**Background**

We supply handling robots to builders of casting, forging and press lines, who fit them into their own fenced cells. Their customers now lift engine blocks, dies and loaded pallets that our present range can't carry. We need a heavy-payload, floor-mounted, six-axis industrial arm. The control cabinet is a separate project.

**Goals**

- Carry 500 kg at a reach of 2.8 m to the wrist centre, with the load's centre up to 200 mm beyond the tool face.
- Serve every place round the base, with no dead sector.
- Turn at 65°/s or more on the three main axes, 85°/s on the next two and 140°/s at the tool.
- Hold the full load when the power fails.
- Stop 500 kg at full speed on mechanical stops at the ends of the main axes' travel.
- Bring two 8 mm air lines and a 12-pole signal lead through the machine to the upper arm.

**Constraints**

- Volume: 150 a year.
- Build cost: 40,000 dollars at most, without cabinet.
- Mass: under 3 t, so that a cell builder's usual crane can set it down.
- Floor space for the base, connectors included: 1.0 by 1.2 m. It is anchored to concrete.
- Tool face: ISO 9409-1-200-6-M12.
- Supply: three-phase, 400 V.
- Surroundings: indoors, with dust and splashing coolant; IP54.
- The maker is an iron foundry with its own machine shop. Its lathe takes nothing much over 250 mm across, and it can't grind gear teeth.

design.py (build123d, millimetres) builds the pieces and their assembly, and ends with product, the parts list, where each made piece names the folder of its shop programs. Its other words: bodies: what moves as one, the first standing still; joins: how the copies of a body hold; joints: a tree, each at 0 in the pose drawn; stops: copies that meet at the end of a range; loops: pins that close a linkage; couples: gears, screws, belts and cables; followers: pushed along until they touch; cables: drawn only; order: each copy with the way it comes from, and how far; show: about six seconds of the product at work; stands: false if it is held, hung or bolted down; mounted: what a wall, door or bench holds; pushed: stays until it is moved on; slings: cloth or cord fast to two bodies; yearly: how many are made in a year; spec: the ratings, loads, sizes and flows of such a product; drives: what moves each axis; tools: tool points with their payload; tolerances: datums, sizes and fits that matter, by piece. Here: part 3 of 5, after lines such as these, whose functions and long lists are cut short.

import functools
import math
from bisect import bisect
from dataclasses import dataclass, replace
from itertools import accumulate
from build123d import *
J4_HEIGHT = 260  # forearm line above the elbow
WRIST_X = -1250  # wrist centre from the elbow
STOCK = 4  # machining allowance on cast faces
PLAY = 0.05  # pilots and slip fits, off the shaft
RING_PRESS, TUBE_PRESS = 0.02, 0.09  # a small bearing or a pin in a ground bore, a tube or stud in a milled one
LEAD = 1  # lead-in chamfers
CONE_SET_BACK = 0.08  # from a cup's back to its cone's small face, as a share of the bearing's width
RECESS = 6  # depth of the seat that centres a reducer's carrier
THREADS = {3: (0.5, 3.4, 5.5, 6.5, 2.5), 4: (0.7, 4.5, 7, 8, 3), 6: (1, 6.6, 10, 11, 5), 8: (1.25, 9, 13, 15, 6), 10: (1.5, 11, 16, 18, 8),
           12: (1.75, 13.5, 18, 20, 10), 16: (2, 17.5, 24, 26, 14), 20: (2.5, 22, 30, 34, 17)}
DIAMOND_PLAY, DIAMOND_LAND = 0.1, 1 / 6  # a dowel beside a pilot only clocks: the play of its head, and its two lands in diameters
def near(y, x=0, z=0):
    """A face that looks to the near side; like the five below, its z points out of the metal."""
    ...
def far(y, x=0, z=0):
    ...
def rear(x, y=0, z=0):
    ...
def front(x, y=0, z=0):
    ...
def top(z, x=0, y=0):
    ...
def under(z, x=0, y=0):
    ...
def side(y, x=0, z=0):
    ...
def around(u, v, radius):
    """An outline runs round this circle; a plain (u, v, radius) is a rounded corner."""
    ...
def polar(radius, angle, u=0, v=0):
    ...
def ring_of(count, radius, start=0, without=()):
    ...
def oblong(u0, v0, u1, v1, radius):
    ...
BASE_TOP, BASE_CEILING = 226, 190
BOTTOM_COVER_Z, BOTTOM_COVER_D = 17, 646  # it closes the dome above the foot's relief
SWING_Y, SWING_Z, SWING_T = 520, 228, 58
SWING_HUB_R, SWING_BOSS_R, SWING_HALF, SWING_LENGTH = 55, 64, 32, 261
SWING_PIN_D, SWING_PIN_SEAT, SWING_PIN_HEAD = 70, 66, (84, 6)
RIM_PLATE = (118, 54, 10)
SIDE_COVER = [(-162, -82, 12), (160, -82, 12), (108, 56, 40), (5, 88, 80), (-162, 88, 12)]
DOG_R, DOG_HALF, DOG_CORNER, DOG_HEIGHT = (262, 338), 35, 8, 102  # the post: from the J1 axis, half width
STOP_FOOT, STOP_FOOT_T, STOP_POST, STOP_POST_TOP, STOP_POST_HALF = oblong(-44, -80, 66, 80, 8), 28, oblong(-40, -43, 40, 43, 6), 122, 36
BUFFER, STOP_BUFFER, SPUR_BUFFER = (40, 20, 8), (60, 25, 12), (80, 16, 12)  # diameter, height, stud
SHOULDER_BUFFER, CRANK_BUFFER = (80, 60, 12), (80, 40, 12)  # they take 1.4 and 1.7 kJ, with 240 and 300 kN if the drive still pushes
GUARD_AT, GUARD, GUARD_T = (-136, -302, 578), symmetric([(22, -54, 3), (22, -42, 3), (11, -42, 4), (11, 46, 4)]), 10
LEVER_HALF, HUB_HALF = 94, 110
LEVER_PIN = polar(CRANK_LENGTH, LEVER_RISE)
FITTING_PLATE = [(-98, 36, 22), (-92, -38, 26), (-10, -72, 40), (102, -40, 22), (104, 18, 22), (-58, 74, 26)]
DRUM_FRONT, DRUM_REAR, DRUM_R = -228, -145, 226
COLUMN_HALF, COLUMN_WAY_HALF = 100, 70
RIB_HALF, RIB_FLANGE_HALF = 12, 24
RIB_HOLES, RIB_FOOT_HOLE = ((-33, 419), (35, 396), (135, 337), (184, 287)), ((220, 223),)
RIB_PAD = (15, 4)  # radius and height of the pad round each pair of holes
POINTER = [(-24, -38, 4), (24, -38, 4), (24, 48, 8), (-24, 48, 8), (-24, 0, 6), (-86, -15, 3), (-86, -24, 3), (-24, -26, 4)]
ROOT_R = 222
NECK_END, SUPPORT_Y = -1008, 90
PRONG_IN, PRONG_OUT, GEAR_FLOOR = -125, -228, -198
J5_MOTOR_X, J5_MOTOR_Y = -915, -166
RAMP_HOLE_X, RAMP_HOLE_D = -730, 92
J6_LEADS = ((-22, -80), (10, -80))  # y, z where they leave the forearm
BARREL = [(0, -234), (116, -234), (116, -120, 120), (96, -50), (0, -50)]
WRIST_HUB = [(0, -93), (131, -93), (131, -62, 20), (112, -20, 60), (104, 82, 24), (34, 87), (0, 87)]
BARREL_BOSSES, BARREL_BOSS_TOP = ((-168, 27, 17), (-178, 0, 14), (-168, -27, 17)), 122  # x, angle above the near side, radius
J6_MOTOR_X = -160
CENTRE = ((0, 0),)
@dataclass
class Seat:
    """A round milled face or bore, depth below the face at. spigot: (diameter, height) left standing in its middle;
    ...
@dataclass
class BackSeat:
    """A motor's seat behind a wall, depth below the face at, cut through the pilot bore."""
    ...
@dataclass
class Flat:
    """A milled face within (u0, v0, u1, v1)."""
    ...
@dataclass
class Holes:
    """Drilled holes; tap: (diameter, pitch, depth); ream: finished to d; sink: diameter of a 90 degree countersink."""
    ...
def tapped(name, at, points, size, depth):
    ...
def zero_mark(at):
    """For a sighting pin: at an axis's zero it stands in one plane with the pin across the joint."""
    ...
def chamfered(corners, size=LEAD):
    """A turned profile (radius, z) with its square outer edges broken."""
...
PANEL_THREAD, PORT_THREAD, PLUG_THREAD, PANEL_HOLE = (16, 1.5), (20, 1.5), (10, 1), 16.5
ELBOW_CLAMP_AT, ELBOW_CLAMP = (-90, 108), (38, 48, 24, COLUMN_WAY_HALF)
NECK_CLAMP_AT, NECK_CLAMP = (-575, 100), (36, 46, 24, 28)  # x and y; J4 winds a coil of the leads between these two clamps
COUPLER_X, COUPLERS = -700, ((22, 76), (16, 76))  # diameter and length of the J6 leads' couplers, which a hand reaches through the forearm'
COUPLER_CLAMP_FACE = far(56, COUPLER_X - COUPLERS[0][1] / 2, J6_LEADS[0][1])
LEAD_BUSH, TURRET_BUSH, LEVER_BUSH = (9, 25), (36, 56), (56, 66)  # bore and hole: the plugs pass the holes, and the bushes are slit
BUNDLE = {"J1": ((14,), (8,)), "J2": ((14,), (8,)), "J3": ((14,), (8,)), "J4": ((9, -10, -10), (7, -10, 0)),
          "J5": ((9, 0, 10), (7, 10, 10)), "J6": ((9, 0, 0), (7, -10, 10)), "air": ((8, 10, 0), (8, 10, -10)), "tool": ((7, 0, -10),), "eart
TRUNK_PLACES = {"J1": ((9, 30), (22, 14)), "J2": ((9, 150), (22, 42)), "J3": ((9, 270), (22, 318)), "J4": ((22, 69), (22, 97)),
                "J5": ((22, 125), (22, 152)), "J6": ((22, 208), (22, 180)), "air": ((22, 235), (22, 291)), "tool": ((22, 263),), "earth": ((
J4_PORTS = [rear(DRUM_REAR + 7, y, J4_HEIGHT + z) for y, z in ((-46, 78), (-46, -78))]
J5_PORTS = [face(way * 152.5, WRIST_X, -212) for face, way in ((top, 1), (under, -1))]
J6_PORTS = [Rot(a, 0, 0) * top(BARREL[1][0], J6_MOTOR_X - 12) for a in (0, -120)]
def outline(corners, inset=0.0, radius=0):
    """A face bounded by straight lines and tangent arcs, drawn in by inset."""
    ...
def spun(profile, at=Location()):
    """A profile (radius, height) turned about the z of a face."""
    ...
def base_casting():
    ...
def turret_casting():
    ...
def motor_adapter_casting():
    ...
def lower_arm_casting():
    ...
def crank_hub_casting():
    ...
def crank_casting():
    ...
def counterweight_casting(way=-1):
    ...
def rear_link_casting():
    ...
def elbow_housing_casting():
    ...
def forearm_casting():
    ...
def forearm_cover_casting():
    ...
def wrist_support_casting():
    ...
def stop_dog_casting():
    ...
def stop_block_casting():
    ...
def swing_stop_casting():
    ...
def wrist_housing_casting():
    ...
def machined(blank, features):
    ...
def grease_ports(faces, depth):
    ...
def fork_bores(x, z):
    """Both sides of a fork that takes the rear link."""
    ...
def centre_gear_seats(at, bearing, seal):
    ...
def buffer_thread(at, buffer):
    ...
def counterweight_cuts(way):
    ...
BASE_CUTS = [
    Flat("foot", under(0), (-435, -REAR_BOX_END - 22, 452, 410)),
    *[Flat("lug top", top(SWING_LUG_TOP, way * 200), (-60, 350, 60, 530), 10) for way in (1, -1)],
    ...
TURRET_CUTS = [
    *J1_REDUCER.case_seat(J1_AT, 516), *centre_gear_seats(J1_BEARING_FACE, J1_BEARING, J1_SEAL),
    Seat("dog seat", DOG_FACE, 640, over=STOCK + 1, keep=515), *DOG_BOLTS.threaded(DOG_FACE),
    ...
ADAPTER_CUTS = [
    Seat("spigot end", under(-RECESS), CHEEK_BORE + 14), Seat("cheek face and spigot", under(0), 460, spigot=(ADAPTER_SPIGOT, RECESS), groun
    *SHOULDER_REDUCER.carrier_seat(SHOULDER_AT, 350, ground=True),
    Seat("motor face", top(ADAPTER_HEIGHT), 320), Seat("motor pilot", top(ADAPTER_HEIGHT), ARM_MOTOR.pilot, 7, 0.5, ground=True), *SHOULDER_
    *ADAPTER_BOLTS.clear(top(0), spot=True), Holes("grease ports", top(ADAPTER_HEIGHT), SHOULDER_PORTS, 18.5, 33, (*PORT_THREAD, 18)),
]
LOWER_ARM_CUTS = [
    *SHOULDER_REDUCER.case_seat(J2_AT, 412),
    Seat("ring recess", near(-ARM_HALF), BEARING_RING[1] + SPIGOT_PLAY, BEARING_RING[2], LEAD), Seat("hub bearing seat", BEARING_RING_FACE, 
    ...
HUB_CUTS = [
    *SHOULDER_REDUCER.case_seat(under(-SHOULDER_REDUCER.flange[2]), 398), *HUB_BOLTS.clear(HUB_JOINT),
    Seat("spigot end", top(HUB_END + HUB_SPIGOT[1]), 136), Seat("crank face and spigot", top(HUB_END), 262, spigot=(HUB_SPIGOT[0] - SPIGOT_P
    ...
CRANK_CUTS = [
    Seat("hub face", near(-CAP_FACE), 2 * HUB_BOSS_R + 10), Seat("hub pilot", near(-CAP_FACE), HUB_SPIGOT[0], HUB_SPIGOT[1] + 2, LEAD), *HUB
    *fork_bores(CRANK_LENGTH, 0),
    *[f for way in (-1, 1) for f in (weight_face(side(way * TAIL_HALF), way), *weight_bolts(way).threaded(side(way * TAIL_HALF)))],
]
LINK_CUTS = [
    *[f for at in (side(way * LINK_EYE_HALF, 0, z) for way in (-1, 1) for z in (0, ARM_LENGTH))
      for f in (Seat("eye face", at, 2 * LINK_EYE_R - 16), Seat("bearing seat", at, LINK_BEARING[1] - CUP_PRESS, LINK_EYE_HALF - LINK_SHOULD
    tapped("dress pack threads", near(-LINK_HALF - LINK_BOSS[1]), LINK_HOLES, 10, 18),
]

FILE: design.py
ELBOW_CUTS = [
    *[f for way in (-1, 1) for f in (Seat("hub face", side(way * HUB_HALF), 164), Seat("pin bore", side(way * HUB_HALF), ELBOW_BEARING[0], HUB_HALF - ELBOW_WEB, LEAD, ground=True),
                                    *ELBOW_PIN_BOLTS.threaded(side(way * ELBOW_WEB)))],
    *fork_bores(*LEVER_PIN),
    Flat("fitting plate seat", FITTING_FACE, (-112, -86, 118, 88), 5), *FITTING_BOLTS.threaded(FITTING_FACE),
    Flat("pointer seat", POINTER_FACE, (-32, -48, 32, 58), 5), *POINTER_BOLTS.threaded(POINTER_FACE),
    *J4_REDUCER.carrier_seat(Pos(0, 0, J4_HEIGHT) * J4_AT, 2 * DRUM_R + 4), *centre_gear_seats(J4_BEARING_FACE, J4_BEARING, J4_SEAL),
    Flat("motor seat", J4_MOTOR_FACE, (-66, -66, 66, 66), 10), Seat("motor pilot", J4_MOTOR_FACE, WRIST_MOTOR.pilot, 7, 0.5), Seat("pinion bore", J4_MOTOR_FACE, 62, 70, over=0),
    *WRIST_MOTOR.bolts.threaded(J4_MOTOR_FACE), *grease_ports(J4_PORTS, 36),
    tapped("dress pack threads", near(-RIB_HALF - RIB_PAD[1]), RIB_HOLES, 10, 2 * RIB_HALF + RIB_PAD[1] + 4), buffer_thread(LEVER_BUFFER_FACE, BUFFER),
    tapped("dress pack thread", near(-RIB_HALF), RIB_FOOT_HOLE, 10, 2 * RIB_HALF + 4), *DRUM_LUG_SCREW.threaded(DRUM_LUG_FACE),
    tapped("clamp thread", far(COLUMN_HALF, *ELBOW_CLAMP_AT), CENTRE, 8, COLUMN_HALF - COLUMN_WAY_HALF + 3), zero_mark(far(DRUM_R, DRUM_FRONT + 12, J4_HEIGHT)),
]
FOREARM_CUTS = [
    Flat("cover joint", COVER_FACE, (-165, -165, 440, 165), 6), *COVER_BOLTS.threaded(COVER_FACE),
    Seat("motor pilot", near(GEAR_FLOOR, J5_MOTOR_X), WRIST_MOTOR.pilot, J5_MOTOR_Y - GEAR_FLOOR + 6, 0.5),
    BackSeat("motor seat", near(GEAR_FLOOR, J5_MOTOR_X), 174, J5_MOTOR_Y - GEAR_FLOOR), *WRIST_MOTOR.bolts.threaded(J5_MOTOR_FACE),
    Seat("idler face", IDLER_FACE, 32, over=3), Holes("idler stud hole", IDLER_FACE, CENTRE, 20, 30, ream=True, sink=21),
    *J5_REDUCER.carrier_seat(Pos(WRIST_X, 0, 0) * J5_AT, 222),
    Flat("support joint", far(SUPPORT_Y), (798, -125, 1030, 125), 5), *SUPPORT_BOLTS.threaded(SUPPORT_FACE),
    *J4_REDUCER.case_seat(J4_AT, 2 * ROOT_R + 4), Seat("cable tube seat", rear(J4_TUBE_FOOT + 17), J4_SEAL[0], 17, LEAD),
    Holes("lead holes", front(NECK_END), tuple((-y, z) for y, z in J6_LEADS), LEAD_BUSH[1], 20), *grease_ports(J5_PORTS, 27),
    tapped("lifting thread", top(146, -555), CENTRE, 12, 22), tapped("clamp thread", far(125, NECK_CLAMP_AT[0]), CENTRE, 8, 28),
    tapped("clamp thread", COUPLER_CLAMP_FACE * top(42), CENTRE, 8, 45),
    *[zero_mark(Rot(angle, 0, 0) * near(-ROOT_R, -298)) for angle in (5, 180)], zero_mark(front(WRIST_X - 153.7, PRONG_IN - 16)),
]
COVER_CUTS = [Flat("joint face", under(0), (-165, -165, 440, 165)), *COVER_BOLTS.clear(top(0))]
SUPPORT_CUTS = [Flat("joint face", under(0), (-70, -108, 465, 108)), Seat("floating bearing seat", under(0), SUPPORT_BEARING[1], SUPPORT_BEARING[2] + 0.5, LEAD),
                Seat("inner ring relief", under(0), SUPPORT_BEARING[1] - 10, SUPPORT_BEARING[2] + 2, over=0), *SUPPORT_BOLTS.clear(top(0))]
WRIST_CUTS = [
    *J5_REDUCER.case_seat(J5_AT, 268, 35), *J6_REDUCER.case_seat(J6_AT, 2 * BARREL[1][0] + 4),
    Seat("motor pilot", front(J6_MOTOR_X - 20), WRIST_MOTOR.pilot, 26, 0.5), BackSeat("motor seat", front(J6_MOTOR_X - 20), 174, 20), *J6_MOTOR_BOLTS.threaded(J6_MOTOR_FACE),
    Seat("trunnion end", far(SUPPORT_Y + SUPPORT_BEARING[2]), 64), Seat("trunnion shoulder", far(SUPPORT_Y - 2), 250, spigot=(58, 2), over=30), Seat("trunnion", far(SUPPORT_Y), 92, spigot=(SUPPORT_BEARING[0] - 0.02, SUPPORT_BEARING[2])),
    Flat("gate flat", top(WRIST_HUB[1][0] - 2), (-40, -104, 40, -48), 12),  # where the sprue stood
    *grease_ports(J6_PORTS, 63), zero_mark(near(-BARREL_BOSS_TOP, BARREL_BOSSES[1][0])), zero_mark(top(BARREL[1][0], -195)),
]


def make_base():
    foot, *others = BASE_CUTS
    return machined(machined(base_casting().raw, [foot]), others)


def make_turret():
    return machined(turret_casting().raw, TURRET_CUTS)


def make_motor_adapter():
    return machined(motor_adapter_casting().raw, ADAPTER_CUTS)


def make_lower_arm():
    return machined(lower_arm_casting().raw, LOWER_ARM_CUTS)


def make_crank_hub():
    return machined(crank_hub_casting().raw, HUB_CUTS)


def make_crank():
    return machined(crank_casting().raw, CRANK_CUTS)


def make_near_counterweight():
    return machined(counterweight_casting(-1).raw, counterweight_cuts(-1))


def make_far_counterweight():
    return machined(counterweight_casting(1).raw, counterweight_cuts(1))


def make_rear_link():
    return machined(rear_link_casting().raw, LINK_CUTS)


def make_elbow_housing():
    return machined(elbow_housing_casting().raw, ELBOW_CUTS)


def make_forearm():
    return machined(forearm_casting().raw, FOREARM_CUTS)


def make_forearm_cover():
    return machined(forearm_cover_casting().raw, COVER_CUTS)


def make_wrist_support():
    return machined(wrist_support_casting().raw, SUPPORT_CUTS)


def make_wrist_housing():
    return machined(wrist_housing_casting().raw, WRIST_CUTS)


# ---------------------------------------------------------------- turned pieces, and the stops
def turned(profile, features=()):
    with BuildPart() as blank:
        with BuildSketch(Plane.XZ):
            add(outline(profile))
        revolve(axis=Axis.Z)
    return machined(blank.part, features)


def cable_tube(d, length):
    """Pressed in at its foot; the rest passes through the reducer to the lip seal."""
    r = d / 2
    return chamfered([(r - 5, 0), (r + TUBE_PRESS / 2, 0), (r + TUBE_PRESS / 2, 26), (r - 0.5, 28), (r - 0.5, length - 36), (r, length - 34), (r, length), (r - 5, length)])


J1_TUBE, J4_TUBE = cable_tube(J1_SEAL[0], J1_TUBE_TOP - J1_TUBE_FOOT), cable_tube(J4_SEAL[0], J4_TUBE_TOP - J4_TUBE_FOOT)
FLANGE_CUTS = [*J6_REDUCER.carrier_bolts.clear(top(0)), tapped("tool threads", top(FLANGE_T), ring_of(6, TOOL_CIRCLE), 12, FLANGE_T + RECESS + 4),
               Holes("tool dowel", top(FLANGE_T), ((0, TOOL_CIRCLE),), 12, 15, ream=True, sink=13), zero_mark(far(125, 0, 8))]
ELBOW_PIN_CUTS = [*ELBOW_PIN_BOLTS.clear(top(-ELBOW_PIN_LENGTH)), tapped("cap threads", top(ELBOW_PIN_HEAD), ELBOW_CAP_BOLTS.points, 6, ELBOW_PIN_HEAD + 3)]
PIVOT_CAP_CUTS = [*CAP_BOLTS.clear(top(0)), tapped("jacking threads", top(CAP_T), CAP_JACKS, 10, CAP_T + 3)]
LINK_PIN_CUTS = [*[Holes("vent from the cap", at, CENTRE, LINK_PIN_VENT, LINK_PIN_HALF + 3) for at in (top(LINK_PIN_HALF), under(-LINK_PIN_HALF))],
                 Holes("vent between the cones", rear(LINK_PIN_R[0]), CENTRE, LINK_VENT, LINK_BEARING[0] / 2)]
LINK_SPACER_CUTS = [Holes("vent", Rot(0, 0, angle) * rear(LINK_SPACER_D / 2), CENTRE, LINK_VENT, 8) for angle in range(0, 360, 90)]
EAR_PIN_CUTS = EAR_BOLTS.threaded(top(0))
BALANCER_PIN_CUTS = ARM_MOTOR.end_screw.threaded(under(-LUG_PIN[1]))
IDLER_STUD_CUTS = WRIST_MOTOR.end_screw.threaded(top(IDLER_COLLAR + 15))
STOP_DOG_CUTS = [Flat("foot", under(0), (-360, -150, -220, 150)), Flat("top", top(DOG_HEIGHT), (-352, -48, -248, 48)), *DOG_BOLTS.clear(top(0), spot=True), zero_mark(front(-DOG_R[1], 0, DOG_STRIKE))]
STOP_BLOCK_CUTS = [Flat("foot", under(0), (-58, -95, 80, 95)), Flat("top", top(STOP_POST_TOP), (-52, -56, 52, 56)), *STOP_BOLTS.clear(top(0), spot=True),
                   *[f for at in BUFFER_FACES for f in (Seat("buffer face", at, 96, over=6), buffer_thread(at, CRANK_BUFFER))]]
SWING_STOP_CUTS = [*[Flat("face", at, (-68, -SWING_LENGTH - 13, 68, 68)) for at in (Rot(0, 180, 0), top(SWING_T))], Seat("bore", top(SWING_T), SWING_PIN_D + 0.3, SWING_T + 0.5, LEAD)]

def make_tool_flange():
    return turned(TOOL_FLANGE, FLANGE_CUTS)


def make_elbow_pin():
    return turned(ELBOW_PIN, ELBOW_PIN_CUTS)


def make_link_pin():
    return turned(LINK_PIN, LINK_PIN_CUTS)


def make_link_spacer():
    return turned(LINK_SPACER, LINK_SPACER_CUTS)


def make_pivot_cap():
    return turned(PIVOT_CAP, PIVOT_CAP_CUTS)


def make_ear_pin():
    return turned(EAR_PIN, EAR_PIN_CUTS)


def make_balancer_pin():
    return turned(BALANCER_PIN, BALANCER_PIN_CUTS)


def make_idler_stud():
    return turned(IDLER_STUD, IDLER_STUD_CUTS)


def make_j1_cable_tube():
    return turned(J1_TUBE)


def make_j4_cable_tube():
    return turned(J4_TUBE)


def make_hub_sleeve():
    return turned(HUB_SLEEVE)


def make_swing_pin():
    return turned(SWING_PIN)


def make_swing_stop():
    return machined(swing_stop_casting().raw, SWING_STOP_CUTS)


def make_stop_dog():
    return machined(stop_dog_casting().raw, STOP_DOG_CUTS)


def make_stop_block():
    return machined(stop_block_casting().raw, STOP_BLOCK_CUTS)


# ---------------------------------------------------------------- gears
def tooth_gap(gear):
    """The involute gap beside the tooth that points along x."""
    pressure = math.radians(20)
    base, root, beyond = gear.pitch_r * math.cos(pressure), gear.pitch_r - 1.25 * gear.module, gear.pitch_r + 1.2 * gear.module
    start = max(base, root)

    def flank(r, way):
        roll = math.acos(base / max(r, base))
        half = math.pi / (2 * gear.teeth) + BACKLASH / (2 * gear.pitch_r) + math.tan(roll) - roll - math.tan(pressure) + pressure
        return polar(r, 180 / gear.teeth + way * math.degrees(half))

    with BuildSketch() as gap:
        with BuildLine():
            for way in (1, -1):
                ThreePointArc(*[flank(r, way) for r in (start, (start + gear.pitch_r + gear.module) / 2 - 0.2 * gear.module, beyond)])
                if start > root:
                    Line(flank(root, way), flank(start, way))
            for r in (root, beyond):
                Line(flank(r, 1), flank(r, -1))
        make_face()
    return gap.sketch


def keyway(motor, z0, z1):
    return Solid.make_box(motor.shaft / 2 + motor.key[4], motor.key[0], z1 - z0, Plane((0, -motor.key[0] / 2, z0)))


def splines(z0, z1, outside, width):
    """The ribs of a straight-sided spline, or its grooves."""
    with BuildPart() as ribs:
        with BuildSketch(Plane.XY.offset(z0)):
            with PolarLocations(outside / 2, SPLINE[0]):
                Rectangle(5, width, align=(Align.MAX, Align.CENTER))
        extrude(amount=z1 - z0)
    return ribs.part


def spur_gear(gear, motor=None, bolts=None):
    gap = tooth_gap(gear)
    with BuildPart() as wheel:
        add(turned(gear.blank, bolts.clear(top(0)) if bolts else ()))
        if motor:
            add(keyway(motor, -motor.reach - 2, 0), mode=Mode.SUBTRACT)
        with BuildSketch(Plane.XY.offset(gear.span[0])):
            with PolarLocations(0, gear.teeth):
                add(gap)
        extrude(amount=gear.span[1] - gear.span[0], mode=Mode.SUBTRACT, clean=False)
    return wheel.part


def make_j1_pinion():
    return spur_gear(J1_PINION, ARM_MOTOR)


def make_j1_centre_gear():
    return spur_gear(J1_GEAR, bolts=J1_GEAR_BOLTS)


def make_j4_pinion():
    return spur_gear(J4_PINION, WRIST_MOTOR)


def make_j4_centre_gear():
    return spur_gear(J4_GEAR, bolts=J4_GEAR_BOLTS)


def make_j5_pinion():
    return spur_gear(J5_PINION, WRIST_MOTOR)


def make_j5_idler():
    return spur_gear(J5_IDLER)


def make_j5_input_gear():
    with BuildPart() as wheel:
        add(spur_gear(J5_GEAR))
        add(splines(*SPLINE_SPAN, *SPLINE[2:]), mode=Mode.SUBTRACT, clean=False)
    return wheel.part


# ---------------------------------------------------------------- laser-cut pieces and the board
def plate(shape, bolts, windows=(), features=()):
    """A flat piece on z = 0, as thick as its screws' grip."""
    with BuildPart() as blank:
        with BuildSketch():
            add(shape)
            for window in windows:
                add(window, mode=Mode.SUBTRACT)
        extrude(amount=bolts.thick)
    return machined(blank.part, [*bolts.clear(top(0)), *features])


def disc(d, u=0, v=0):
    return Pos(u, v) * Face(Wire.make_circle(d / 2))


def panel(width, height, radius, u=0, v=0):
    return outline(oblong(u - width / 2, v - height / 2, u + width / 2, v + height / 2, radius))


CONNECTOR_PLATE_CUTS = [tapped("earth thread", top(CONNECTOR_BOLTS.thick), EARTH_STUD, 6, 7),
                        *[f for at, bolts in zip(SOCKETS, SOCKET_BOLTS) for f in bolts.threaded(top(CONNECTOR_BOLTS.thick, *at))]]
BATTERY_PLATE_CUTS = [*CELL_COVER_BOLTS.threaded(CELL_COVER_FACE), tapped("standoff threads", top(CONNECTOR_BOLTS.thick, BOARD_AT), BOARD_HOLES, 3, 6)]
BRACKET_CUTS = SADDLE_BOLTS.threaded(BRACKET_FACE.inverse() * SADDLE_FACE)


BEARING_RING_CUTS = [Seat("seal seat", top(BEARING_RING[2]), BEARING_RING[0], BEARING_RING[2] + 0.5, LEAD),
                     Seat("rim", top(-0.5), BEARING_RING[1] + 44, spigot=(BEARING_RING[1], BEARING_RING[2] + 0.5))]


def bearing_ring_blank():
    return plate(disc(BEARING_RING[1] + STOCK), BEARING_RING_BOLTS, [disc(BEARING_RING[0] - STOCK)])


def make_bearing_ring():
    return machined(bearing_ring_blank(), BEARING_RING_CUTS)


def make_elbow_cap():
    return plate(disc(ELBOW_CAP[0]), ELBOW_CAP_BOLTS)


def make_side_cover():
    return plate(outline(SIDE_COVER), SIDE_COVER_BOLTS, [disc(GROMMET[1], *GROMMET_AT)])


def make_cable_guard():
    return plate(outline(GUARD), GUARD_BOLTS)


def make_rim_plate():
    return plate(panel(*RIM_PLATE[:2], 3), RIM_BOLTS)


def make_clamp_plate():
    return plate(outline(CLAMP_PLATE), CLAMP_BOLTS, features=HARNESS_CLAMP_BOLT.clear(top(0)))


def make_fitting_plate():
    return plate(outline(FITTING_PLATE), FITTING_BOLTS, [disc(PANEL_HOLE, *at) for at in AIR_OUTLETS + TOOL_SOCKET])


def make_harness_bracket():
    return plate(outline(HARNESS_BRACKET), BRACKET_BOLTS, [panel(14, 6, 2, -BRACKET_TIE[0], BRACKET_TIE[1] + rise) for rise in (-20, 20)], BRACKET_CUTS)


def make_zero_pointer():
    return plate(outline(POINTER), POINTER_BOLTS)


def make_connector_plate():
    windows = [*[panel(span - 18, SOCKET_CUTOUT, 3, *at) for at, span in zip(SOCKETS, SOCKET_SPANS)], *[disc(PANEL_HOLE, *at) for at in AIR_INLETS + DRAIN_PORT]]
    return plate(outline(BOX_PLATE), CONNECTOR_BOLTS, windows, CONNECTOR_PLATE_CUTS)


def make_battery_plate():
    return plate(outline(BOX_PLATE), CONNECTOR_BOLTS, [panel(*CELL_WINDOW, *CELL_WINDOW_AT)], BATTERY_PLATE_CUTS)


def make_bottom_cover():
    return plate(disc(BOTTOM_COVER_D), BOTTOM_COVER_BOLTS)


def make_battery_cover():
    return plate(panel(*CELL_COVER), CELL_COVER_BOLTS)


def make_battery_board():
    with BuildPart() as board:
        with BuildSketch():
            Rectangle(*BOARD[:2])
            with Locations(*BOARD_HOLES):
                Circle(1.6, mode=Mode.SUBTRACT)
            with Locations(CELL_HOLDER), Locations(*HOLDER_PEGS):
                Circle(1.3, mode=Mode.SUBTRACT)
        extrude(amount=BOARD[2])
    return board.part


# ---------------------------------------------------------------- bought: servo motors
def band(r0, r1, z0, z1):
    return [(r0, z0), (r1, z0), (r1, z1), (r0, z1)]


def o_ring_groove(radius, z, way):
    width, depth = O_RING_GROOVE
    return spun(band(radius - width / 2, radius + width / 2, z, z + way * depth))


def servo_stations(motor):
    """Bore radius, rotor radius, journal radius, and where stator and brake end."""
    return round(0.42 * motor.frame), round(0.24 * motor.frame), motor.shaft / 2 + 4, round(0.7 * motor.length), round(0.84 * motor.length)


def make_motor_housing(motor):
    bore, _, journal, stator_end, brake_end = servo_stations(motor)
    flange, screw, channel = motor.bolts.thick, motor.bolts.points[0][0], THREADS[motor.bolts.size][2] / 2 + 4
    with BuildPart() as housing:
        with BuildSketch():
            Rectangle(motor.frame, motor.frame)
            Circle(math.hypot(screw, screw) + 0.088 * motor.frame, mode=Mode.INTERSECT)
        extrude(amount=brake_end)
        with BuildSketch(Plane.XY.offset(flange)):
            with PolarLocations(0, 4), Locations((screw - channel, screw - channel)):
                RectangleRounded(80, 80, channel, align=Align.MIN)
        extrude(amount=motor.length, mode=Mode.SUBTRACT)
        with BuildSketch(Plane.XY.offset(flange + 8)):
            with PolarLocations(motor.frame / 2, 4), GridLocations(0, 0.11 * motor.frame, 1, 5):
                Rectangle(0.05 * motor.frame, 0.05 * motor.frame)
        extrude(amount=stator_end - flange - 40, mode=Mode.SUBTRACT)
        # the seams between end shield, stator, brake housing and its lid
        with BuildSketch(*[Plane.XY.offset(z) for z in (flange + 2, stator_end - 28, brake_end - 16)]):
            Rectangle(motor.frame + 2, motor.frame + 2)
            Rectangle(motor.frame - 3, motor.frame - 3, mode=Mode.SUBTRACT)
        extrude(amount=2, mode=Mode.SUBTRACT)
        add(spun([(0, brake_end), (bore, brake_end), (bore, motor.length - 6, 5), (0.55 * bore, motor.length - 6), (0.5 * bore, motor.length), (0, motor.length)]))
        with BuildSketch(Plane.XY.offset(brake_end)):
            with Locations(*[polar(bore + 4, a) for a in (36, 144, 216, 324)]):
                Circle(0.03 * motor.frame)
        extrude(amount=motor.length - brake_end - 3)
        add(spun(chamfered(band(0, (motor.pilot - PLAY) / 2, -5, 1), 0.5)))
        for k, (thread, *_) in enumerate(motor.sockets):
            add(spun(band(0, thread / 2, -34, 0), motor.socket(k)))
            with BuildSketch(Plane(motor.socket(k) * top(-11))):
                RectangleRounded(1.4 * thread, 1.4 * thread, 4)
            extrude(amount=-16)
        add(spun([(0, -6), (journal + PLAY, -6), (journal + PLAY, flange), (bore, flange), (bore, brake_end - 8), (journal + PLAY, brake_end - 8), (journal + PLAY, brake_end),
                  (bore - 5, brake_end), (bore - 5, motor.length - 11), (0, motor.length - 11)]), mode=Mode.SUBTRACT)
        add(o_ring_groove(motor.pilot / 2 + 3.5, 0, 1), mode=Mode.SUBTRACT)
    return machined(housing.part, motor.bolts.clear(top(0)))


def key_seat(motor):
    return rear(motor.shaft / 2 - motor.key[3], 0, -(motor.shoulder + motor.reach) / 2)


def make_key(motor):
    width, height, length = motor.key[:3]
    with BuildPart() as key:
        with BuildSketch():
            SlotOverall(length, width, rotation=90)
        extrude(amount=height)
    return key.part


def keyed_shaft(motor, rest):
    """A motor's shaft end with its keyway and end thread; rest: the profile behind the shoulder."""
    r = motor.shaft / 2 - 0.01
    with BuildPart() as shaft:
        add(turned([(0, -motor.reach), (r - LEAD, -motor.reach), (r, LEAD - motor.reach), (r, -motor.shoulder), *rest], motor.end_screw.threaded(under(-motor.reach))))
        add(key_seat(motor) * make_key(motor), mode=Mode.SUBTRACT)
    return shaft.part


def make_motor_rotor(motor):
    _, rotor, journal, stator_end, brake_end = servo_stations(motor)
    start = motor.bolts.thick + 24
    return keyed_shaft(motor, [(journal, -motor.shoulder), (journal, start), (rotor, start), (rotor, stator_end - 24), (journal, stator_end - 24), (journal, brake_end), (5, brake_end),
                               (5, brake_end + 16), (0, brake_end + 16)])


def make_motor_stator(motor):
    bore, rotor, _, end, _ = servo_stations(motor)
    start = motor.bolts.thick
    return turned([(rotor + 1, start + 24), (rotor + 4, start + 24), (rotor + 4, start + 4), (bore - 5, start + 4), (bore - 5, start + 24), (bore, start + 24), (bore, end - 24),
                   (bore - 5, end - 24), (bore - 5, end - 4), (rotor + 4, end - 4), (rotor + 4, end - 24), (rotor + 1, end - 24)])


def make_motor_brake(motor):
    bore, _, journal, stator_end, brake_end = servo_stations(motor)
    return turned(band(journal + 0.5, bore - 6, stator_end, brake_end - 8))


def make_motor_encoder(motor):
    z = servo_stations(motor)[4]
    return turned([(0, z + 18), (5.1, z + 18), (5.1, z + 1), (24, z + 1), (24, z), (30, z), (30, z + 24), (0, z + 24)])


PLUG_LENGTHS, PLUG_NAMES = {40: 110, 23: 40, 17: 40}, {40: "Power plug", 23: "Motor plug", 17: "Encoder plug"}
ANGLED_PLUG = (17, 26, 72)  # thread, height and length of its tail


def make_motor_plug(thread):
    r, length = thread / 2, PLUG_LENGTHS[thread]
    return turned([(0, 0), (r, 0), (r, -10), (r + 3, -10), (r + 3, 0.25 * length), (r, 0.3 * length), (r, 0.6 * length), (r + 1, 0.62 * length), (r + 1, 0.8 * length), (0.7 * r, length), (0, length)])


def make_angled_plug():
    r, height, tail = ANGLED_PLUG[0] / 2, *ANGLED_PLUG[1:]
    with BuildPart() as plug:
        add(spun([(0, 0), (r, 0), (r, -10), (r + 4, -10), (r + 4, 8), (r + 3, 10), (r + 3, height + 14, 8), (0, height + 14)]))
        add(spun([(0, 0), (r, 0), (r, 0.5 * tail), (r + 1.5, 0.52 * tail), (r + 1.5, 0.72 * tail), (0.7 * r, tail), (0, tail)], rear(0, 0, height)))
    return plug.part


def make_coupler(d, length):
    r = d / 2
    return turned([(0, 0), (r - 4, 0), (r - 1.5, 12), (r - 1.5, 0.4 * length), (r, 0.4 * length), (r, 0.6 * length), (r - 1.5, 0.6 * length), (r - 1.5, length - 12), (r - 4, length), (0, length)])


# ---------------------------------------------------------------- bought: cycloidal reducers
def reducer_stations(unit):
    """Where the output plate, the discs and the hold plate end, and the circle of the crankshafts."""
    plate_end = unit.carrier_bolts.depth + 14
    rest = unit.length - plate_end
    return -plate_end, -plate_end - round(0.46 * rest), -plate_end - round(0.74 * rest), (unit.sun_d + unit.carrier_d) / 4


def main_bearings(unit, r):
    """The two rows of rollers, as ridges on the carrier and tracks in the case."""
    a, b, c, _ = reducer_stations(unit)
    size = min((unit.case_d - unit.carrier_d) / 5, 0.4 * (b - c))
    return [p for z in (a + 10, (b + c) / 2) for p in ((r, z + size), (r + size, z), (r, z - size))]


def input_bearing(unit, r):
    """The row of balls that locates the sun gear in the carrier."""
    z = sum(reducer_stations(unit)[1:3]) / 2
    return [(r, z - 4), (r + 4, z), (r, z + 4)]


def o_ring_radii(unit):
    return unit.seal_r, unit.case_d / 2 + 3.5


def grease_ways(unit):
    return {SHOULDER_REDUCER: SHOULDER_PORTS, J1_REDUCER: J1_DRAIN}.get(unit, ())


def sealed_holes(unit):
    """Holes in the carrier's face with an O-ring of their own: the grease ways, and J4's screws, which lie inside its large O-ring."""
    return unit.carrier_bolts.points if unit is J4_REDUCER else grease_ways(unit)


def make_reducer_case(unit):
    (flange_d, f0, f1), r, bore = unit.flange, (unit.case_d - PLAY) / 2, unit.carrier_d / 2 + PLAY
    mouth = {SHOULDER_REDUCER: 0, J4_REDUCER: J4_GEAR.corners[0][0], J5_REDUCER: 0}.get(unit)
    end = [(bore, -unit.length)] if mouth is None else [(bore, 3 - unit.length), (mouth, 3 - unit.length), (mouth, -unit.length)]
    with BuildPart() as case:
        add(spun([(bore, -8), *main_bearings(unit, bore), *end, (r - LEAD, -unit.length), (r, LEAD - unit.length), (r, -f1), (flange_d / 2 - 1, -f1), (flange_d / 2, 1 - f1),
                  (flange_d / 2, unit.collar - f0), (r, unit.collar - f0), (r, -8)]))
        if unit.collar:
            pocket = THREADS[unit.case_bolts.size][3] + 1
            with BuildSketch(Plane.XY.offset(-f0)):
                with PolarLocations(unit.case_bolts.points[0][0] + pocket, len(unit.case_bolts.points)):
                    SlotCenterToCenter(2 * pocket, pocket)
            extrude(amount=unit.collar, mode=Mode.SUBTRACT)
        add(o_ring_groove(o_ring_radii(unit)[1], -f1, 1), mode=Mode.SUBTRACT)
    return machined(case.part, unit.case_bolts.clear(unit.case_face))


def make_reducer_carrier(unit):
    a, b, c, circle = reducer_stations(unit)
    r, bore, shaft = (unit.carrier_d - PLAY) / 2, unit.sun_d / 2 + PLAY, round((unit.carrier_d - unit.sun_d) / 20)
    face = [(bore, -10), (0, -10), (0, 0)] if unit is J6_REDUCER else [(bore, 0)]
    track = input_bearing(unit, bore)
    with BuildPart() as carrier:
        add(spun([(r - LEAD, 0), (r, -LEAD), *main_bearings(unit, r), (r, c), (bore, c), *track, *face]))
        with BuildSketch(Plane.XY.offset(b)):
            Circle(r + 1)
            with PolarLocations(circle, 3, 60):
                Circle(2 * shaft, mode=Mode.SUBTRACT)
        extrude(amount=a - b, mode=Mode.SUBTRACT)
        with BuildSketch(Plane.XY.offset(c)):
            with PolarLocations(circle, 3):
                Circle(shaft)
        extrude(amount=a + 4 - c, mode=Mode.SUBTRACT)
        add([o_ring_groove(unit.seal_r, 0, -1), *[Pos(*p) * o_ring_groove(PORT_SEAL_R, 0, -1) for p in sealed_holes(unit)]], mode=Mode.SUBTRACT)
    return machined(carrier.part, [*unit.carrier_bolts.threaded(top(0)), Holes("grease ways", top(0), grease_ways(unit), 10, 1 - a)])


def make_reducer_cycloid_stage(unit):
    """Three crankshafts with their planet gears, and the two eccentric discs."""
    a, b, c, circle = reducer_stations(unit)
    shaft, thick = round((unit.carrier_d - unit.sun_d) / 20), (a - b - 3) / 2
    with BuildPart() as stage:
        for z, eccentric in ((b + 1, 2), (b + 2 + thick, -2)):
            with BuildSketch(Plane.XY.offset(z)):
                with Locations((eccentric, 0)):
                    Circle(unit.carrier_d / 2 - 2.5)
                    Circle(unit.sun_d / 2 + 4, mode=Mode.SUBTRACT)
                    with PolarLocations(circle, 3, 60):
                        Circle(2 * shaft + 4, mode=Mode.SUBTRACT)
            extrude(amount=thick)
        for radius, end in ((shaft, a + 4), (circle - unit.sun_d / 2 - 0.5, c - 1)):
            with BuildSketch(Plane.XY.offset(4 - unit.length)):
                with PolarLocations(circle, 3):
                    Circle(radius)
            extrude(amount=end - 4 + unit.length)
    return stage.part


J1_GEAR_FACE, J4_GEAR_FACE = under(BASE_TOP - RECESS - J1_GEAR_Z), top(J4_GEAR_Z)
J5_SHAFT_FACE = under(J5_AT.position.Y - J5_MOTOR_Y)


def input_sleeve(unit, gear, bolts, at, length):
    """The hollow sun gear of J1 and J4, with the pilot for the centre gear."""
    bore, pilot = gear.corners[0][0], gear.corners[1][0] + PLAY / 2
    return machined(spun([(bore, -length), (unit.sun_d / 2, -length), (unit.sun_d / 2, 0), (pilot, 0), (pilot, -5), (bore, -5)], at), bolts.threaded(at))


def input_gear(unit, motor, at, length):
    """A sun gear whose keyed bore takes the motor's shaft."""
    r = motor.shaft / 2
    with BuildPart() as sun:
        add(spun([(0, -length), (unit.sun_d / 2, -length), (unit.sun_d / 2, 0), (r + LEAD, 0), (r, -LEAD), (r, -50), (0, -50)], at))
        add(at * keyway(motor, -50, 1), mode=Mode.SUBTRACT)
    return sun.part


def sun_gear(unit):
    if unit is J1_REDUCER:
        return input_sleeve(unit, J1_GEAR, J1_GEAR_BOLTS, J1_GEAR_FACE, 60)
    if unit is J4_REDUCER:
        return input_sleeve(unit, J4_GEAR, J4_GEAR_BOLTS, J4_GEAR_FACE, unit.length)
    if unit is SHOULDER_REDUCER:
        return input_gear(unit, ARM_MOTOR, top(-1), unit.length - 5)
    if unit is J6_REDUCER:
        return input_gear(unit, WRIST_MOTOR, under(-unit.length), unit.length - 12)
    start = J5_MOTOR_Y - J5_AT.position.Y
    r, end, shoulder, tail = SPLINE[1] / 2 - 0.01, SPLINE_END.position.Z, SPLINE_SPAN[1], unit.length - start - 4
    profile = [(0, end), (r - LEAD, end), (r, end + LEAD), (r, shoulder), (unit.sun_d / 2, shoulder), (unit.sun_d / 2, tail), (0, tail)]
    with BuildPart() as sun:
        add(J5_SHAFT_FACE * turned(profile, ARM_MOTOR.end_screw.threaded(SPLINE_END)))
        add(J5_SHAFT_FACE * splines(end + LEAD, shoulder, SPLINE[2] - 0.8, SPLINE[3] - 0.02))
        add(spun(band(0, 6, -unit.length, -unit.length / 2)), mode=Mode.SUBTRACT)
    return sun.part


def make_reducer_input(unit):
    with BuildPart() as sun:
        add(sun_gear(unit))
        add(spun(input_bearing(unit, unit.sun_d / 2)))
    return sun.part


# ---------------------------------------------------------------- bought: balancer, bearings, seals and small parts
def make_balancer_cylinder():
    """Clevis, barrel and jacket, the ports between the two, the charging valve, and the breather behind the piston."""
    with BuildPart() as cylinder:
        with BuildSketch(Plane.XZ):
            Circle(CLEVIS_R)
            Rectangle(GAS_SPAN[0] - 1, 2 * CLEVIS_R - 8, align=(Align.MIN, Align.CENTER))
            Circle(LUG_BEARING[0] / 2 + 0.01, mode=Mode.SUBTRACT)
        extrude(amount=CLEVIS_WIDTH / 2, both=True)
        Box(120, LUG_BEARING[2], 100, mode=Mode.SUBTRACT)
        add(spun(CYLINDER, rear(0)))
        add(spun(band(0, 6, -4, 5), rear(CYLINDER_NOSE[1], 0, 35)))
        add(spun(band(BARREL_R[1], JACKET_R[0], JACKET_START, GAS_SPAN[1]), rear(0)), mode=Mode.SUBTRACT)
        with Locations((GAS_SPAN[1] - 4, 0)):
            Cylinder(3, BARREL_R[1] + JACKET_R[0], mode=Mode.SUBTRACT)
        add(spun(band(0, 2, 50, GAS_SPAN[0] + 1), rear(0)), mode=Mode.SUBTRACT)
    return cylinder.part


def make_balancer_rod():
    with BuildPart() as rod:
        add(spun(PISTON_ROD, rear(0)))
        with BuildSketch(Plane.XZ):
            Circle(ROD_EYE_R)
            Circle((EYE_BEARING[1] - RING_PRESS) / 2, mode=Mode.SUBTRACT)
        extrude(amount=ROD_R + 2, both=True)
    return rod.part


def make_spherical_ring(size, inner):
    """A ring of a spherical plain bearing, about its middle."""
    bore, outside, inner_width, outer_width, sphere = size
    with BuildPart() as ring:
        if inner:
            Sphere(sphere / 2)
            Cylinder(sphere, inner_width, mode=Mode.INTERSECT)
            Cylinder(bore / 2, sphere, mode=Mode.SUBTRACT)
        else:
            add(turned(chamfered(band(0, outside / 2, -outer_width / 2, outer_width / 2))))
            Sphere(sphere / 2 + 0.04, mode=Mode.SUBTRACT)
    return ring.part


def make_roller_ring(size, inner):
    """The outer ring's ribs hold the rollers; the inner ring is plain, and slides under them."""
    bore, outside, width = size
    track, rib = (bore / 2 + share * (outside - bore) for share in (0.125, 0.3))
    if inner:
        return turned(chamfered(band(bore / 2, track, 0, width)))
    return turned(chamfered([(rib, 0), (outside / 2, 0), (outside / 2, width), (rib, width), (rib, 0.75 * width), (track + PLAY, 0.75 * width), (track + PLAY, 0.25 * width), (rib, 0.25 * width)]))


def make_balancer_bellows():
    """Its folds run from a cuff on the rod to a cuff on the cylinder's nose."""
    (start, folds, root, crest), (cuff, grip), nose = BELLOWS, BELLOWS_CUFF, CYLINDER_NOSE[0]
    end = BALANCER_LENGTH - CYLINDER_NOSE[2]
    flank = (end - start) / (2 * folds)
    zigzag = [(crest if k % 2 else root, -start - k * flank) for k in range(1, 2 * folds)]
    outside = [p for r, z in zigzag for p in ([(r, z)] if r == root else [(r, z + BELLOWS_WALL), (r, z - BELLOWS_WALL)])]
    inside = [p for r, z in zigzag for p in ([(r - 2, z)] if r == crest else [(r - 2, z + BELLOWS_WALL), (r - 2, z - BELLOWS_WALL)])]
    return turned([(ROD_R, grip - start), (ROD_R + cuff, grip - start), (ROD_R + cuff, -start), *outside, (nose + cuff, -end), (nose + cuff, -end - grip),
                   (nose, -end - grip), (nose, BELLOWS_WALL - end), *inside[::-1], (ROD_R, -start - BELLOWS_WALL)])


def make_ball_ring(size, inner):
    """The inner ring carries the row of balls or rollers."""
    bore, outside, width = size
    pitch, section, mid = (bore + outside) / 4, (outside - bore) / 2, width / 2
    ball, land = 0.28 * section, 0.18 * section
    if inner:
        return turned([(bore / 2, 0.4), (bore / 2 + 0.4, 0), (pitch - land, 0), (pitch - land, mid - ball + land), (pitch, mid - ball), (pitch + ball, mid), (pitch, mid + ball),
                       (pitch - land, mid + ball - land), (pitch - land, width), (bore / 2 + 0.4, width), (bore / 2, width - 0.4)])
    track = ball + 0.04
    return turned([(outside / 2, 0.4), (outside / 2, width - 0.4), (outside / 2 - 0.4, width), (pitch + land, width), (pitch + land, mid + track - land), (pitch + track, mid),
                   (pitch + land, mid - track + land), (pitch + land, 0), (outside / 2 - 0.4, 0)])

def make_taper_ring(size, inner):
    """The cup's back lies on z = 0; the cone carries the rollers."""
    bore, outside, width = size
    section = (outside - bore) / 2

    def track(z, less=0):
        return bore / 2 + 0.64 * section + z * math.tan(math.radians(15)) - less, z

    if inner:
        return turned([(bore / 2, CONE_SET_BACK * width), track(CONE_SET_BACK * width, 0.4 * section), track(0.16 * width, 0.4 * section), track(0.1 * width, 0.04), track(0.72 * width, 0.04),
                       track(0.82 * width, 0.36 * section), track(width, 0.4 * section), (bore / 2 + 1.5, width), (bore / 2, width - 1.5)])
    return turned([track(0), (outside / 2 - 1.5, 0), (outside / 2, 1.5), (outside / 2, 0.8 * width), track(0.8 * width)])


def make_lip_seal(size):
    """Its rubber rim is 0.3 over the bore's size, to DIN 3760."""
    r, h, w = size[0] / 2, (size[1] + 0.3 - size[0]) / 2, size[2]
    return turned([(r + a * h, b * w) for a, b in ((0.2, 0), (0.95, 0), (1, 0.1), (1, 0.9), (0.95, 1), (0.72, 1), (0.72, 0.28), (0.32, 0.28), (0.32, 0.92), (0.2, 0.92), (0, 0.72), (0.2, 0.28))])


def make_o_ring(bore):
    with BuildPart() as ring:
        Torus((bore + O_RING_CORD) / 2, O_RING_CORD / 2)
    return ring.part


def with_socket(profile, key, z, depth):
    with BuildPart() as screw:
        add(spun(profile))
        with BuildSketch(Plane.XY.offset(z)):
            RegularPolygon(key / 2, 6, major_radius=False)
        extrude(amount=-depth, mode=Mode.SUBTRACT)
    return screw.part


def make_screw(kind, size, length):
    r, (_, _, head, _, key) = size / 2, THREADS[size]
    shank, small_key = [(0, -length), (r - 0.6, -length), (r, 0.6 - length)], size / 2 + 1
    if kind == "ISO10642":
        return with_socket([*shank, (r, -0.62 * size), (1.12 * size, 0), (0, 0)], small_key, 0, 0.45 * size)
    if kind == "ISO7380":
        return with_socket([*shank, (r, 0), (0.875 * size, 0), (0.875 * size, 0.08 * size), (0.7 * size, 0.34 * size), (0.42 * size, 0.55 * size), (0, 0.55 * size)], small_key, 0.55 * size, 0.35 * size)
    return with_socket([*shank, (r, 0), (head / 2, 0), (head / 2, 0.9 * size), (0.44 * head, size), (0, size)], key, size, 0.55 * size)


def make_dowel(d, length):
    return turned(chamfered(band(0, d / 2, 0, length), d / 10))


def make_diamond_dowel(d, length):
    """The shank, below z = 0, is round and pressed in; the head keeps two lands across y, and is relieved along x, toward the pilot."""
    shank, r, land = (d + RING_PRESS) / 2, (d - DIAMOND_PLAY) / 2, DIAMOND_LAND * d / 2
    apex = math.sqrt(r ** 2 - land ** 2) + land / math.tan(math.radians(30))
    with BuildPart() as dowel:
        add(turned(chamfered([(0, -length / 2), (shank, -length / 2), (shank, 0), (r, 0), (r, length / 2), (0, length / 2)], d / 10)))
        with BuildSketch():
            Circle(d)
            Polygon((0, apex), (-apex * math.tan(math.radians(30)), 0), (0, -apex), (apex * math.tan(math.radians(30)), 0), mode=Mode.SUBTRACT)
        extrude(amount=length, mode=Mode.SUBTRACT)
    return dowel.part


def make_flat_ring(bore, outside, thick):
    return turned(band(bore / 2, outside / 2, 0, thick))


def make_nut(bore, across, thick):
    with BuildPart() as nut:
        with BuildSketch():
            RegularPolygon(across / 2, 6, major_radius=False)
        extrude(amount=thick)
        r, bevel = across / 2, across / 8
        add(spun([(bore / 2, 0), (r - 0.1, 0), (r + bevel, 0.6 * bevel), (r + bevel, thick - 0.6 * bevel), (r - 0.1, thick), (bore / 2, thick)]), mode=Mode.INTERSECT)
    return nut.part


def make_washer(motor):
    size, outside, thick = motor.washer
    return make_flat_ring(THREADS[size][1], outside, thick)


def make_screw_plug():
    return with_socket([(0, -14), (9, -14), (10, -13), (10, 0), (12.5, 0), (12.5, 3.5), (12, 4), (0, 4)], 10, 4, 7.5)


def make_taper_plug():
    return with_socket([(0, -8), (4.4, -8), (5, -7.4), (5, 0), (0, 0)], 5, 0, 4)


def make_grease_nipple_nipple():
    lean = math.radians(GREASE_NIPPLE_ANGLE)
    along = (math.sin(lean), 0, math.cos(lean))
    with BuildPart() as nipple:
        Cylinder(GREASE_NIPPLE_D / 2, GREASE_NIPPLE_DEEP, align=(Align.CENTER, Align.CENTER, Align.MAX))
        chamfer(nipple.edges().group_by(Axis.Z)[0], 0.6)
        with BuildSketch():
            RegularPolygon(GREASE_NIPPLE_AF / 2, 6, major_radius=False, rotation=30)  # a flat faces +x
        extrude(amount=GREASE_NIPPLE_BODY)
        with BuildSketch(Plane(origin=(0, 0, GREASE_NIPPLE_Z), x_dir=(along[2], 0, -along[0]), z_dir=(0, -1, 0))):  # half the head
            f = GREASE_NIPPLE_OUT
            Polygon((0, 0), (3, 0), (3, f), (2.45, f + 1.4), (2.45, f + 2.8), (GREASE_NIPPLE_HEAD / 2, f + 3.8), (GREASE_NIPPLE_HEAD / 2, f + 4.9), (1.6, f + 7.5), (0, f + 7.5), align=None)
        revolve(axis=Axis((0, 0, GREASE_NIPPLE_Z), along))
        with Locations(Plane(origin=(0, 0, GREASE_NIPPLE_Z), x_dir=(along[2], 0, -along[0]), z_dir=along).offset(GREASE_NIPPLE_OUT + 7.5)):
            Cylinder(1, 1, mode=Mode.SUBTRACT)
            with Locations((0, 0, -0.9)):
                Sphere(0.9)  # the ball that closes it
        with Locations((0, 0, -GREASE_NIPPLE_DEEP)):
            Cylinder(1.25, GREASE_NIPPLE_DEEP + GREASE_NIPPLE_Z, align=(Align.CENTER, Align.CENTER, Align.MIN), mode=Mode.SUBTRACT)
    return nipple.part


def make_buffer(d, height, stud):
    return turned([(0, -14), (stud / 2, -14), (stud / 2, 0), (d / 2, 0), (d / 2, height, 3), (0, height)])


def make_grommet():
    bore, hole, outside = (d / 2 for d in GROMMET)
    thick = SIDE_COVER_BOLTS.thick
    return turned([(bore, -4), (hole, -4), (hole + 2, 0), (hole, 0), (hole, thick), (outside, thick), (outside, thick + 6, 4), (bore, thick + 6, 4)])


def make_bush(bore, hole):
    r, grip = hole / 2, 1.025 * hole / 2
    return turned([(bore / 2, -14), (r - 0.5, -14), (grip, -12), (grip, 0), (r + 3, 0), (r + 3, 4), (bore / 2, 4)])


def make_blanking_plug():
    r = RAMP_HOLE_D / 2
    return turned([(0, -2), (r - 5, -2), (r - 5, -14), (r - 1, -14), (r, -12), (r, 0), (r + 6, 0), (r + 6, 3, 2), (0, 3)])


HARNESS_CLAMP_CUTS = [tapped("thread", top(0), CENTRE, HARNESS_CLAMP_BOLT.size, HARNESS_CLAMP_BOLT.depth)]


def stand_off_clamp(bore, outside, width, stand):
    with BuildPart() as clamp:
        Cylinder(9, stand - bore / 2 - 2, align=(Align.CENTER, Align.CENTER, Align.MAX))
        with BuildSketch(Plane.XZ):
            with Locations((0, -stand)):
                Circle(outside / 2)
                Circle(bore / 2, mode=Mode.SUBTRACT)
        extrude(amount=width / 2, both=True)
    return clamp.part


def make_harness_clamp():
    return machined(stand_off_clamp(*HARNESS_CLAMP), HARNESS_CLAMP_CUTS)


def make_stud_clamp(size):
    with BuildPart() as clamp:
        add(stand_off_clamp(*size))
        Cylinder(4, 12, align=(Align.CENTER, Align.CENTER, Align.MIN))
    return clamp.part


def make_coupler_clamp():
    stands = [(d, COUPLER_CLAMP_FACE.position.Y - y) for (d, _), (y, _) in zip(COUPLERS, J6_LEADS)]
    with BuildPart() as clamp:
        add([make_stud_clamp((d, d + 10, 20, reach)) for d, reach in stands])
        with BuildSketch(Plane.XZ):
            for d, reach in stands:
                with Locations((0, -reach)):
                    Circle(d / 2)
        extrude(amount=20, both=True, mode=Mode.SUBTRACT)
    return clamp.part


def make_saddle_clip():
    (bore, length, width), thick = SADDLE, SADDLE_BOLTS.thick
    with BuildPart() as clip:
        with BuildSketch(Plane.XZ):
            Rectangle(length, 2 * thick)
            SlotCenterToCenter(bore, bore + 2 * thick, rotation=90)
            SlotCenterToCenter(bore, bore, rotation=90, mode=Mode.SUBTRACT)
            Rectangle(length, length, align=(Align.CENTER, Align.MIN), mode=Mode.INTERSECT)
        extrude(amount=width / 2, both=True)
    return machined(clip.part, SADDLE_BOLTS.clear(top(0)))


def make_gland():
    """A split frame whose rubber insert grips and seals each line."""
    flange, body, height = GLAND
    with BuildPart() as gland:
        add(spun([(0, 0), (flange / 2, 0), (flange / 2, GLAND_BOLTS.thick), (body / 2, GLAND_BOLTS.thick), (body / 2, height, 4), (0, height)]))
        with BuildSketch():
            for (d, *_), (r, angle) in zip(sum(BUNDLE.values(), ()), sum(TRUNK_PLACES.values(), ())):
                with Locations(polar(r, -angle)):
                    Circle(d / 2)
        extrude(amount=height, mode=Mode.SUBTRACT)
    return machined(gland.part, GLAND_BOLTS.clear(top(0)))


def make_liner(bore, outside, length):
    """Its bell mouth lies on z = 0; the slit closes to let the barb at its other end through the tube."""
    r, wall = bore / 2, outside / 2
    with BuildPart() as liner:
        add(turned([(r, -length - 2.5), (wall - 0.5, -length - 2.5), (wall + 0.6, -length), (wall, -length), (wall, 0), (wall + 6, 0), (wall + 6, 7), (r, 7, 6)]))
        Box(outside, 4, 3 * length, align=(Align.MIN, Align.CENTER, Align.CENTER), mode=Mode.SUBTRACT)
    return liner.part


def make_earth_lug():
    bore, outside, thick, reach = EARTH_LUG
    with BuildPart() as lug:
        with BuildSketch():
            Circle(outside / 2)
            Rectangle(reach - 4, 5, align=(Align.MIN, Align.CENTER))
            Circle(bore / 2, mode=Mode.SUBTRACT)
        extrude(amount=thick)
        add(spun(band(0, 3.5, reach / 2, reach), rear(0, 0, 3)))
    return lug.part


def hexagon_body(profile, across, z0, z1, bore=0):
    with BuildPart() as body:
        add(spun(profile))
        with BuildSketch(Plane.XY.offset(z0)):
            RegularPolygon(across / 2, 6, major_radius=False)
            if bore:
                Circle(bore / 2, mode=Mode.SUBTRACT)
        extrude(amount=z1 - z0)
    return body.part


def make_air_union():
    return hexagon_body([(3, -18), (8, -18), (8, 0), (7.5, 16), (6.5, 17), (6.5, 20), (4, 20), (4, 4), (3, 4)], 19, 0, 6, 10)


def make_tool_socket():
    return hexagon_body([(0, -18), (8, -18), (8, 0), (14, 0), (14, 22), (11.5, 22), (11.5, 32), (9.5, 32), (9.5, 18), (0, 18)], 32, 0, 6)


def make_drain_union():
    return hexagon_body([(4.5, -12), (8, -12), (8, 0), (9, 0), (9, 22), (6, 22), (6, 4), (4.5, 4)], 21, 0, 6, 14)


def make_drain_port():
    return hexagon_body([(6, -18), (8, -18), (8, 0), (8, 8), (10, 8), (10, 20), (0, 20), (0, 16), (4.5, 16), (4.5, -4), (6, -4)], 21, 0, 6, 12)


def make_base_socket(k):
    """A bulkhead housing with its gasket, its two locking levers and its insert."""
    span, (pitch, along, across) = SOCKET_SPANS[k], ((9, 11, 3), (5, 12, 6))[k]
    with BuildPart() as socket:
        with BuildSketch():
            RectangleRounded(span + 10, SOCKET_WIDTH, 4)
        extrude(amount=SOCKET_BOLTS[k].thick)
        with BuildSketch():
            RectangleRounded(span - 10, SOCKET_WIDTH - 1, 5)
        extrude(amount=SOCKET_HEIGHT)
        with BuildSketch():
            RectangleRounded(span - 20, SOCKET_CUTOUT - 1, 3)
        extrude(amount=-SOCKET_DEPTH)
        for way in (1, -1):
            pivot, grip = (way * (span / 2 - 22), 14), (way * (span / 2 + 11), SOCKET_HEIGHT)
            for y in (-SOCKET_WIDTH / 2 - 2, SOCKET_WIDTH / 2 - 1):
                with BuildSketch(Plane.XZ.offset(y)):
                    add(outline([around(*pivot, 7), around(*grip, 5)][::way]))
                extrude(amount=3)
            add(spun(band(0, 4, -SOCKET_WIDTH / 2, SOCKET_WIDTH / 2), near(0, *grip)))
        with BuildSketch(Plane.XY.offset(SOCKET_HEIGHT)):
            RectangleRounded(span - 18, SOCKET_CUTOUT, 3)
            RectangleRounded(span - 22, SOCKET_CUTOUT - 4, 2, mode=Mode.SUBTRACT)
            with Locations((span / 2 - 10, 8)):
                Rectangle(4, 4, mode=Mode.SUBTRACT)
            with GridLocations(pitch, pitch, along, across):
                Circle(pitch / 4)
        extrude(amount=-10, mode=Mode.SUBTRACT)
    return machined(socket.part, SOCKET_BOLTS[k].clear(top(0)))


def make_standoff():
    return hexagon_body([(0, -4), (1.5, -4), (1.5, 0), (2.5, 0), (2.5, STANDOFF), (1.5, STANDOFF), (1.5, STANDOFF - 8), (0, STANDOFF - 8)], 5.5, 0, STANDOFF, 4)


def make_earth_stud():
    return hexagon_body(band(0, 3, -16, 18), 10, 0, 10)


# ---------------------------------------------------------------- parts list
YELLOW, BLACK, DARK = "#e8b010 paint", "#1c1c1e paint", "#45464a paint"
PIECES = {}


def made(material, finish, *names):
    for name in names:
        PIECES[name] = {"folder": name.lower().replace(" ", "_"), "material": material, "finish": finish}


def bought(name, sold_as, material, finish, grams, threads=()):
    PIECES[name] = {"bought": sold_as, "material": material, "finish": finish, "grams": round(grams), **({"threads": list(threads)} if threads else {})}


def thread(d, pitch, start, end, at=Location(), male=True):
    return {"male": male, "d": d, "pitch": pitch, "from": spot(at, 0, 0, start), "to": spot(at, 0, 0, end)}


def threads_of(features):
    return [t for feature in features for t in feature.threads()]


def spot(at, x=0, y=0, z=0):
    return [round(v, 3) for v in (at * Pos(x, y, z)).position]


def heading(at, x=0, y=0, z=1):
    return [round(v, 7) for v in ((at * Pos(x, y, z)).position - at.position).normalized()]


made("ductile iron", YELLOW, "Base", "Turret", "Motor adapter", "Lower arm", "Crank hub", "Crank", "Rear link", "Elbow housing", "Forearm", "Wrist housing", "Stop block")
made("alloy steel 42CrMo4", YELLOW, "Stop dog", "Swing stop")
made("cast iron", YELLOW, "Near counterweight", "Far counterweight")
made("aluminium A356", YELLOW, "Forearm cover", "Wrist support")
made("alloy steel 42CrMo4", "blackened steel", "Tool flange", "Elbow pin", "Link pin", "Ear pin", "Idler stud")
made("steel C45", YELLOW, "Pivot cap")
made("alloy steel 42CrMo4", "bright steel", "J1 cable tube", "J4 cable tube")
made("case-hardening steel 16MnCr5", "ground steel", "J1 pinion", "J1 centre gear", "J4 pinion", "J4 centre gear", "J5 pinion", "J5 idler", "J5 input gear")
made("mild steel S235", YELLOW, "Bearing ring", "Side cover", "Cable guard", "Connector plate", "Battery plate", "Bottom cover")
made("mild steel S235", BLACK, "Elbow cap", "Clamp plate", "Fitting plate", "Harness bracket", "Zero pointer")
made("mild steel S235", DARK, "Rim plate")
made("FR4", "green plastic", "Battery board")
made("mild steel S235", YELLOW, "Battery cover")
made("alloy steel 42CrMo4", "blackened steel", "Balancer pin", "Swing pin")
made("steel C45", "blackened steel", "Hub sleeve", "Link spacer")

for motor in (ARM_MOTOR, WRIST_MOTOR):
    sockets = [thread(size, 1, 0, -12, motor.socket(k)) for k, (size, *_) in enumerate(motor.sockets)]
    bought(f"{motor.name} housing", motor.sold_as, "aluminium", BLACK, 200 * motor.kg, sockets)
    bought(f"{motor.name} stator", motor.sold_as, "electrical steel and copper", "copper", 470 * motor.kg)
    bought(f"{motor.name} rotor", motor.sold_as, "steel", "bright steel", 245 * motor.kg, threads_of(motor.end_screw.threaded(under(-motor.reach))))
    bought(f"{motor.name} brake", motor.sold_as, "steel", "zinc steel", 80 * motor.kg)
    bought(f"{motor.name} encoder", motor.sold_as, "aluminium", "grey plastic", 5 * motor.kg)
    bought(f"{motor.name} key", "motor shaft key {} x {} x {} with round ends, DIN 6885".format(*motor.key), "steel C45", "bright steel", 0.0075 * math.prod(motor.key[:3]))
    bought(f"{motor.name} washer", "large washer ISO7094 M{}, {} x {}".format(*motor.washer), "steel", "zinc steel", 0.0056 * motor.washer[1] ** 2 * motor.washer[2])

INPUT_THREADS = {J1_REDUCER: J1_GEAR_BOLTS.threaded(J1_GEAR_FACE), J4_REDUCER: J4_GEAR_BOLTS.threaded(J4_GEAR_FACE),
                 J5_REDUCER: ARM_MOTOR.end_screw.threaded(J5_SHAFT_FACE * SPLINE_END)}
for unit in (J1_REDUCER, SHOULDER_REDUCER, J4_REDUCER, J5_REDUCER, J6_REDUCER):
    bought(f"{unit.name} case", unit.sold_as, "alloy steel", YELLOW, 300 * unit.kg)
    bought(f"{unit.name} carrier", unit.sold_as, "alloy steel", "grey steel", 380 * unit.kg, threads_of(unit.carrier_bolts.threaded(top(0))))
    bought(f"{unit.name} cycloid stage", unit.sold_as, "bearing steel 100Cr6", "ground steel", 290 * unit.kg)
    bought(f"{unit.name} input", unit.sold_as, "alloy steel", "bright steel", 30 * unit.kg, threads_of(INPUT_THREADS.get(unit, ())))

for name, kind, size, grams in (("J1 gear bearing", "thin section ball bearing 61820", J1_BEARING, 310), ("J4 gear bearing", "thin section ball bearing 61813", J4_BEARING, 130),
                                ("Hub bearing", "open cylindrical roller bearing NU1848 C3", HUB_BEARING, 4400), ("Idler bearing", "double row ball bearing 3004", IDLER_BEARING, 90),
                                ("Support bearing", "sealed ball bearing 6010-2RS", SUPPORT_BEARING, 260), ("Elbow bearing", "taper roller bearing 30220", ELBOW_BEARING, 3700),
                                ("Link bearing", "taper roller bearing 30212", LINK_BEARING, 880)):
    for ring, share in zip(("outer", "inner"), (0.7, 0.3) if size is HUB_BEARING else (0.4, 0.6)):
        bought(f"{name} {ring} ring", "{}, {} x {} x {}".format(kind, *size), "bearing steel 100Cr6", "ground steel", share * grams)
for name, size, grams in (("J1 tube seal", J1_SEAL, 62), ("J4 tube seal", J4_SEAL, 36), ("Elbow seal", ELBOW_SEAL, 90), ("Link seal", LINK_SEAL, 85), ("Hub seal", HUB_SEAL, 330)):
    bought(name, "rotary shaft seal {} x {} x {}, type A, nbr".format(*size), "rubber NBR", "black rubber", grams)
bought("Elbow outer seal", "rotary shaft seal {} x {} x {}, type A, nbr".format(*ELBOW_OUTER_SEAL), "rubber NBR", "#6a2c14 rubber", 170)
for name, size, grams in (("Elbow shim", ELBOW_SHIM, 27), ("Link shim", LINK_SHIM, 12)):
    bought(name, "shim ring {:.0f} x {} x {}, steel, DIN 988".format(*size), "steel", "bright steel", grams)
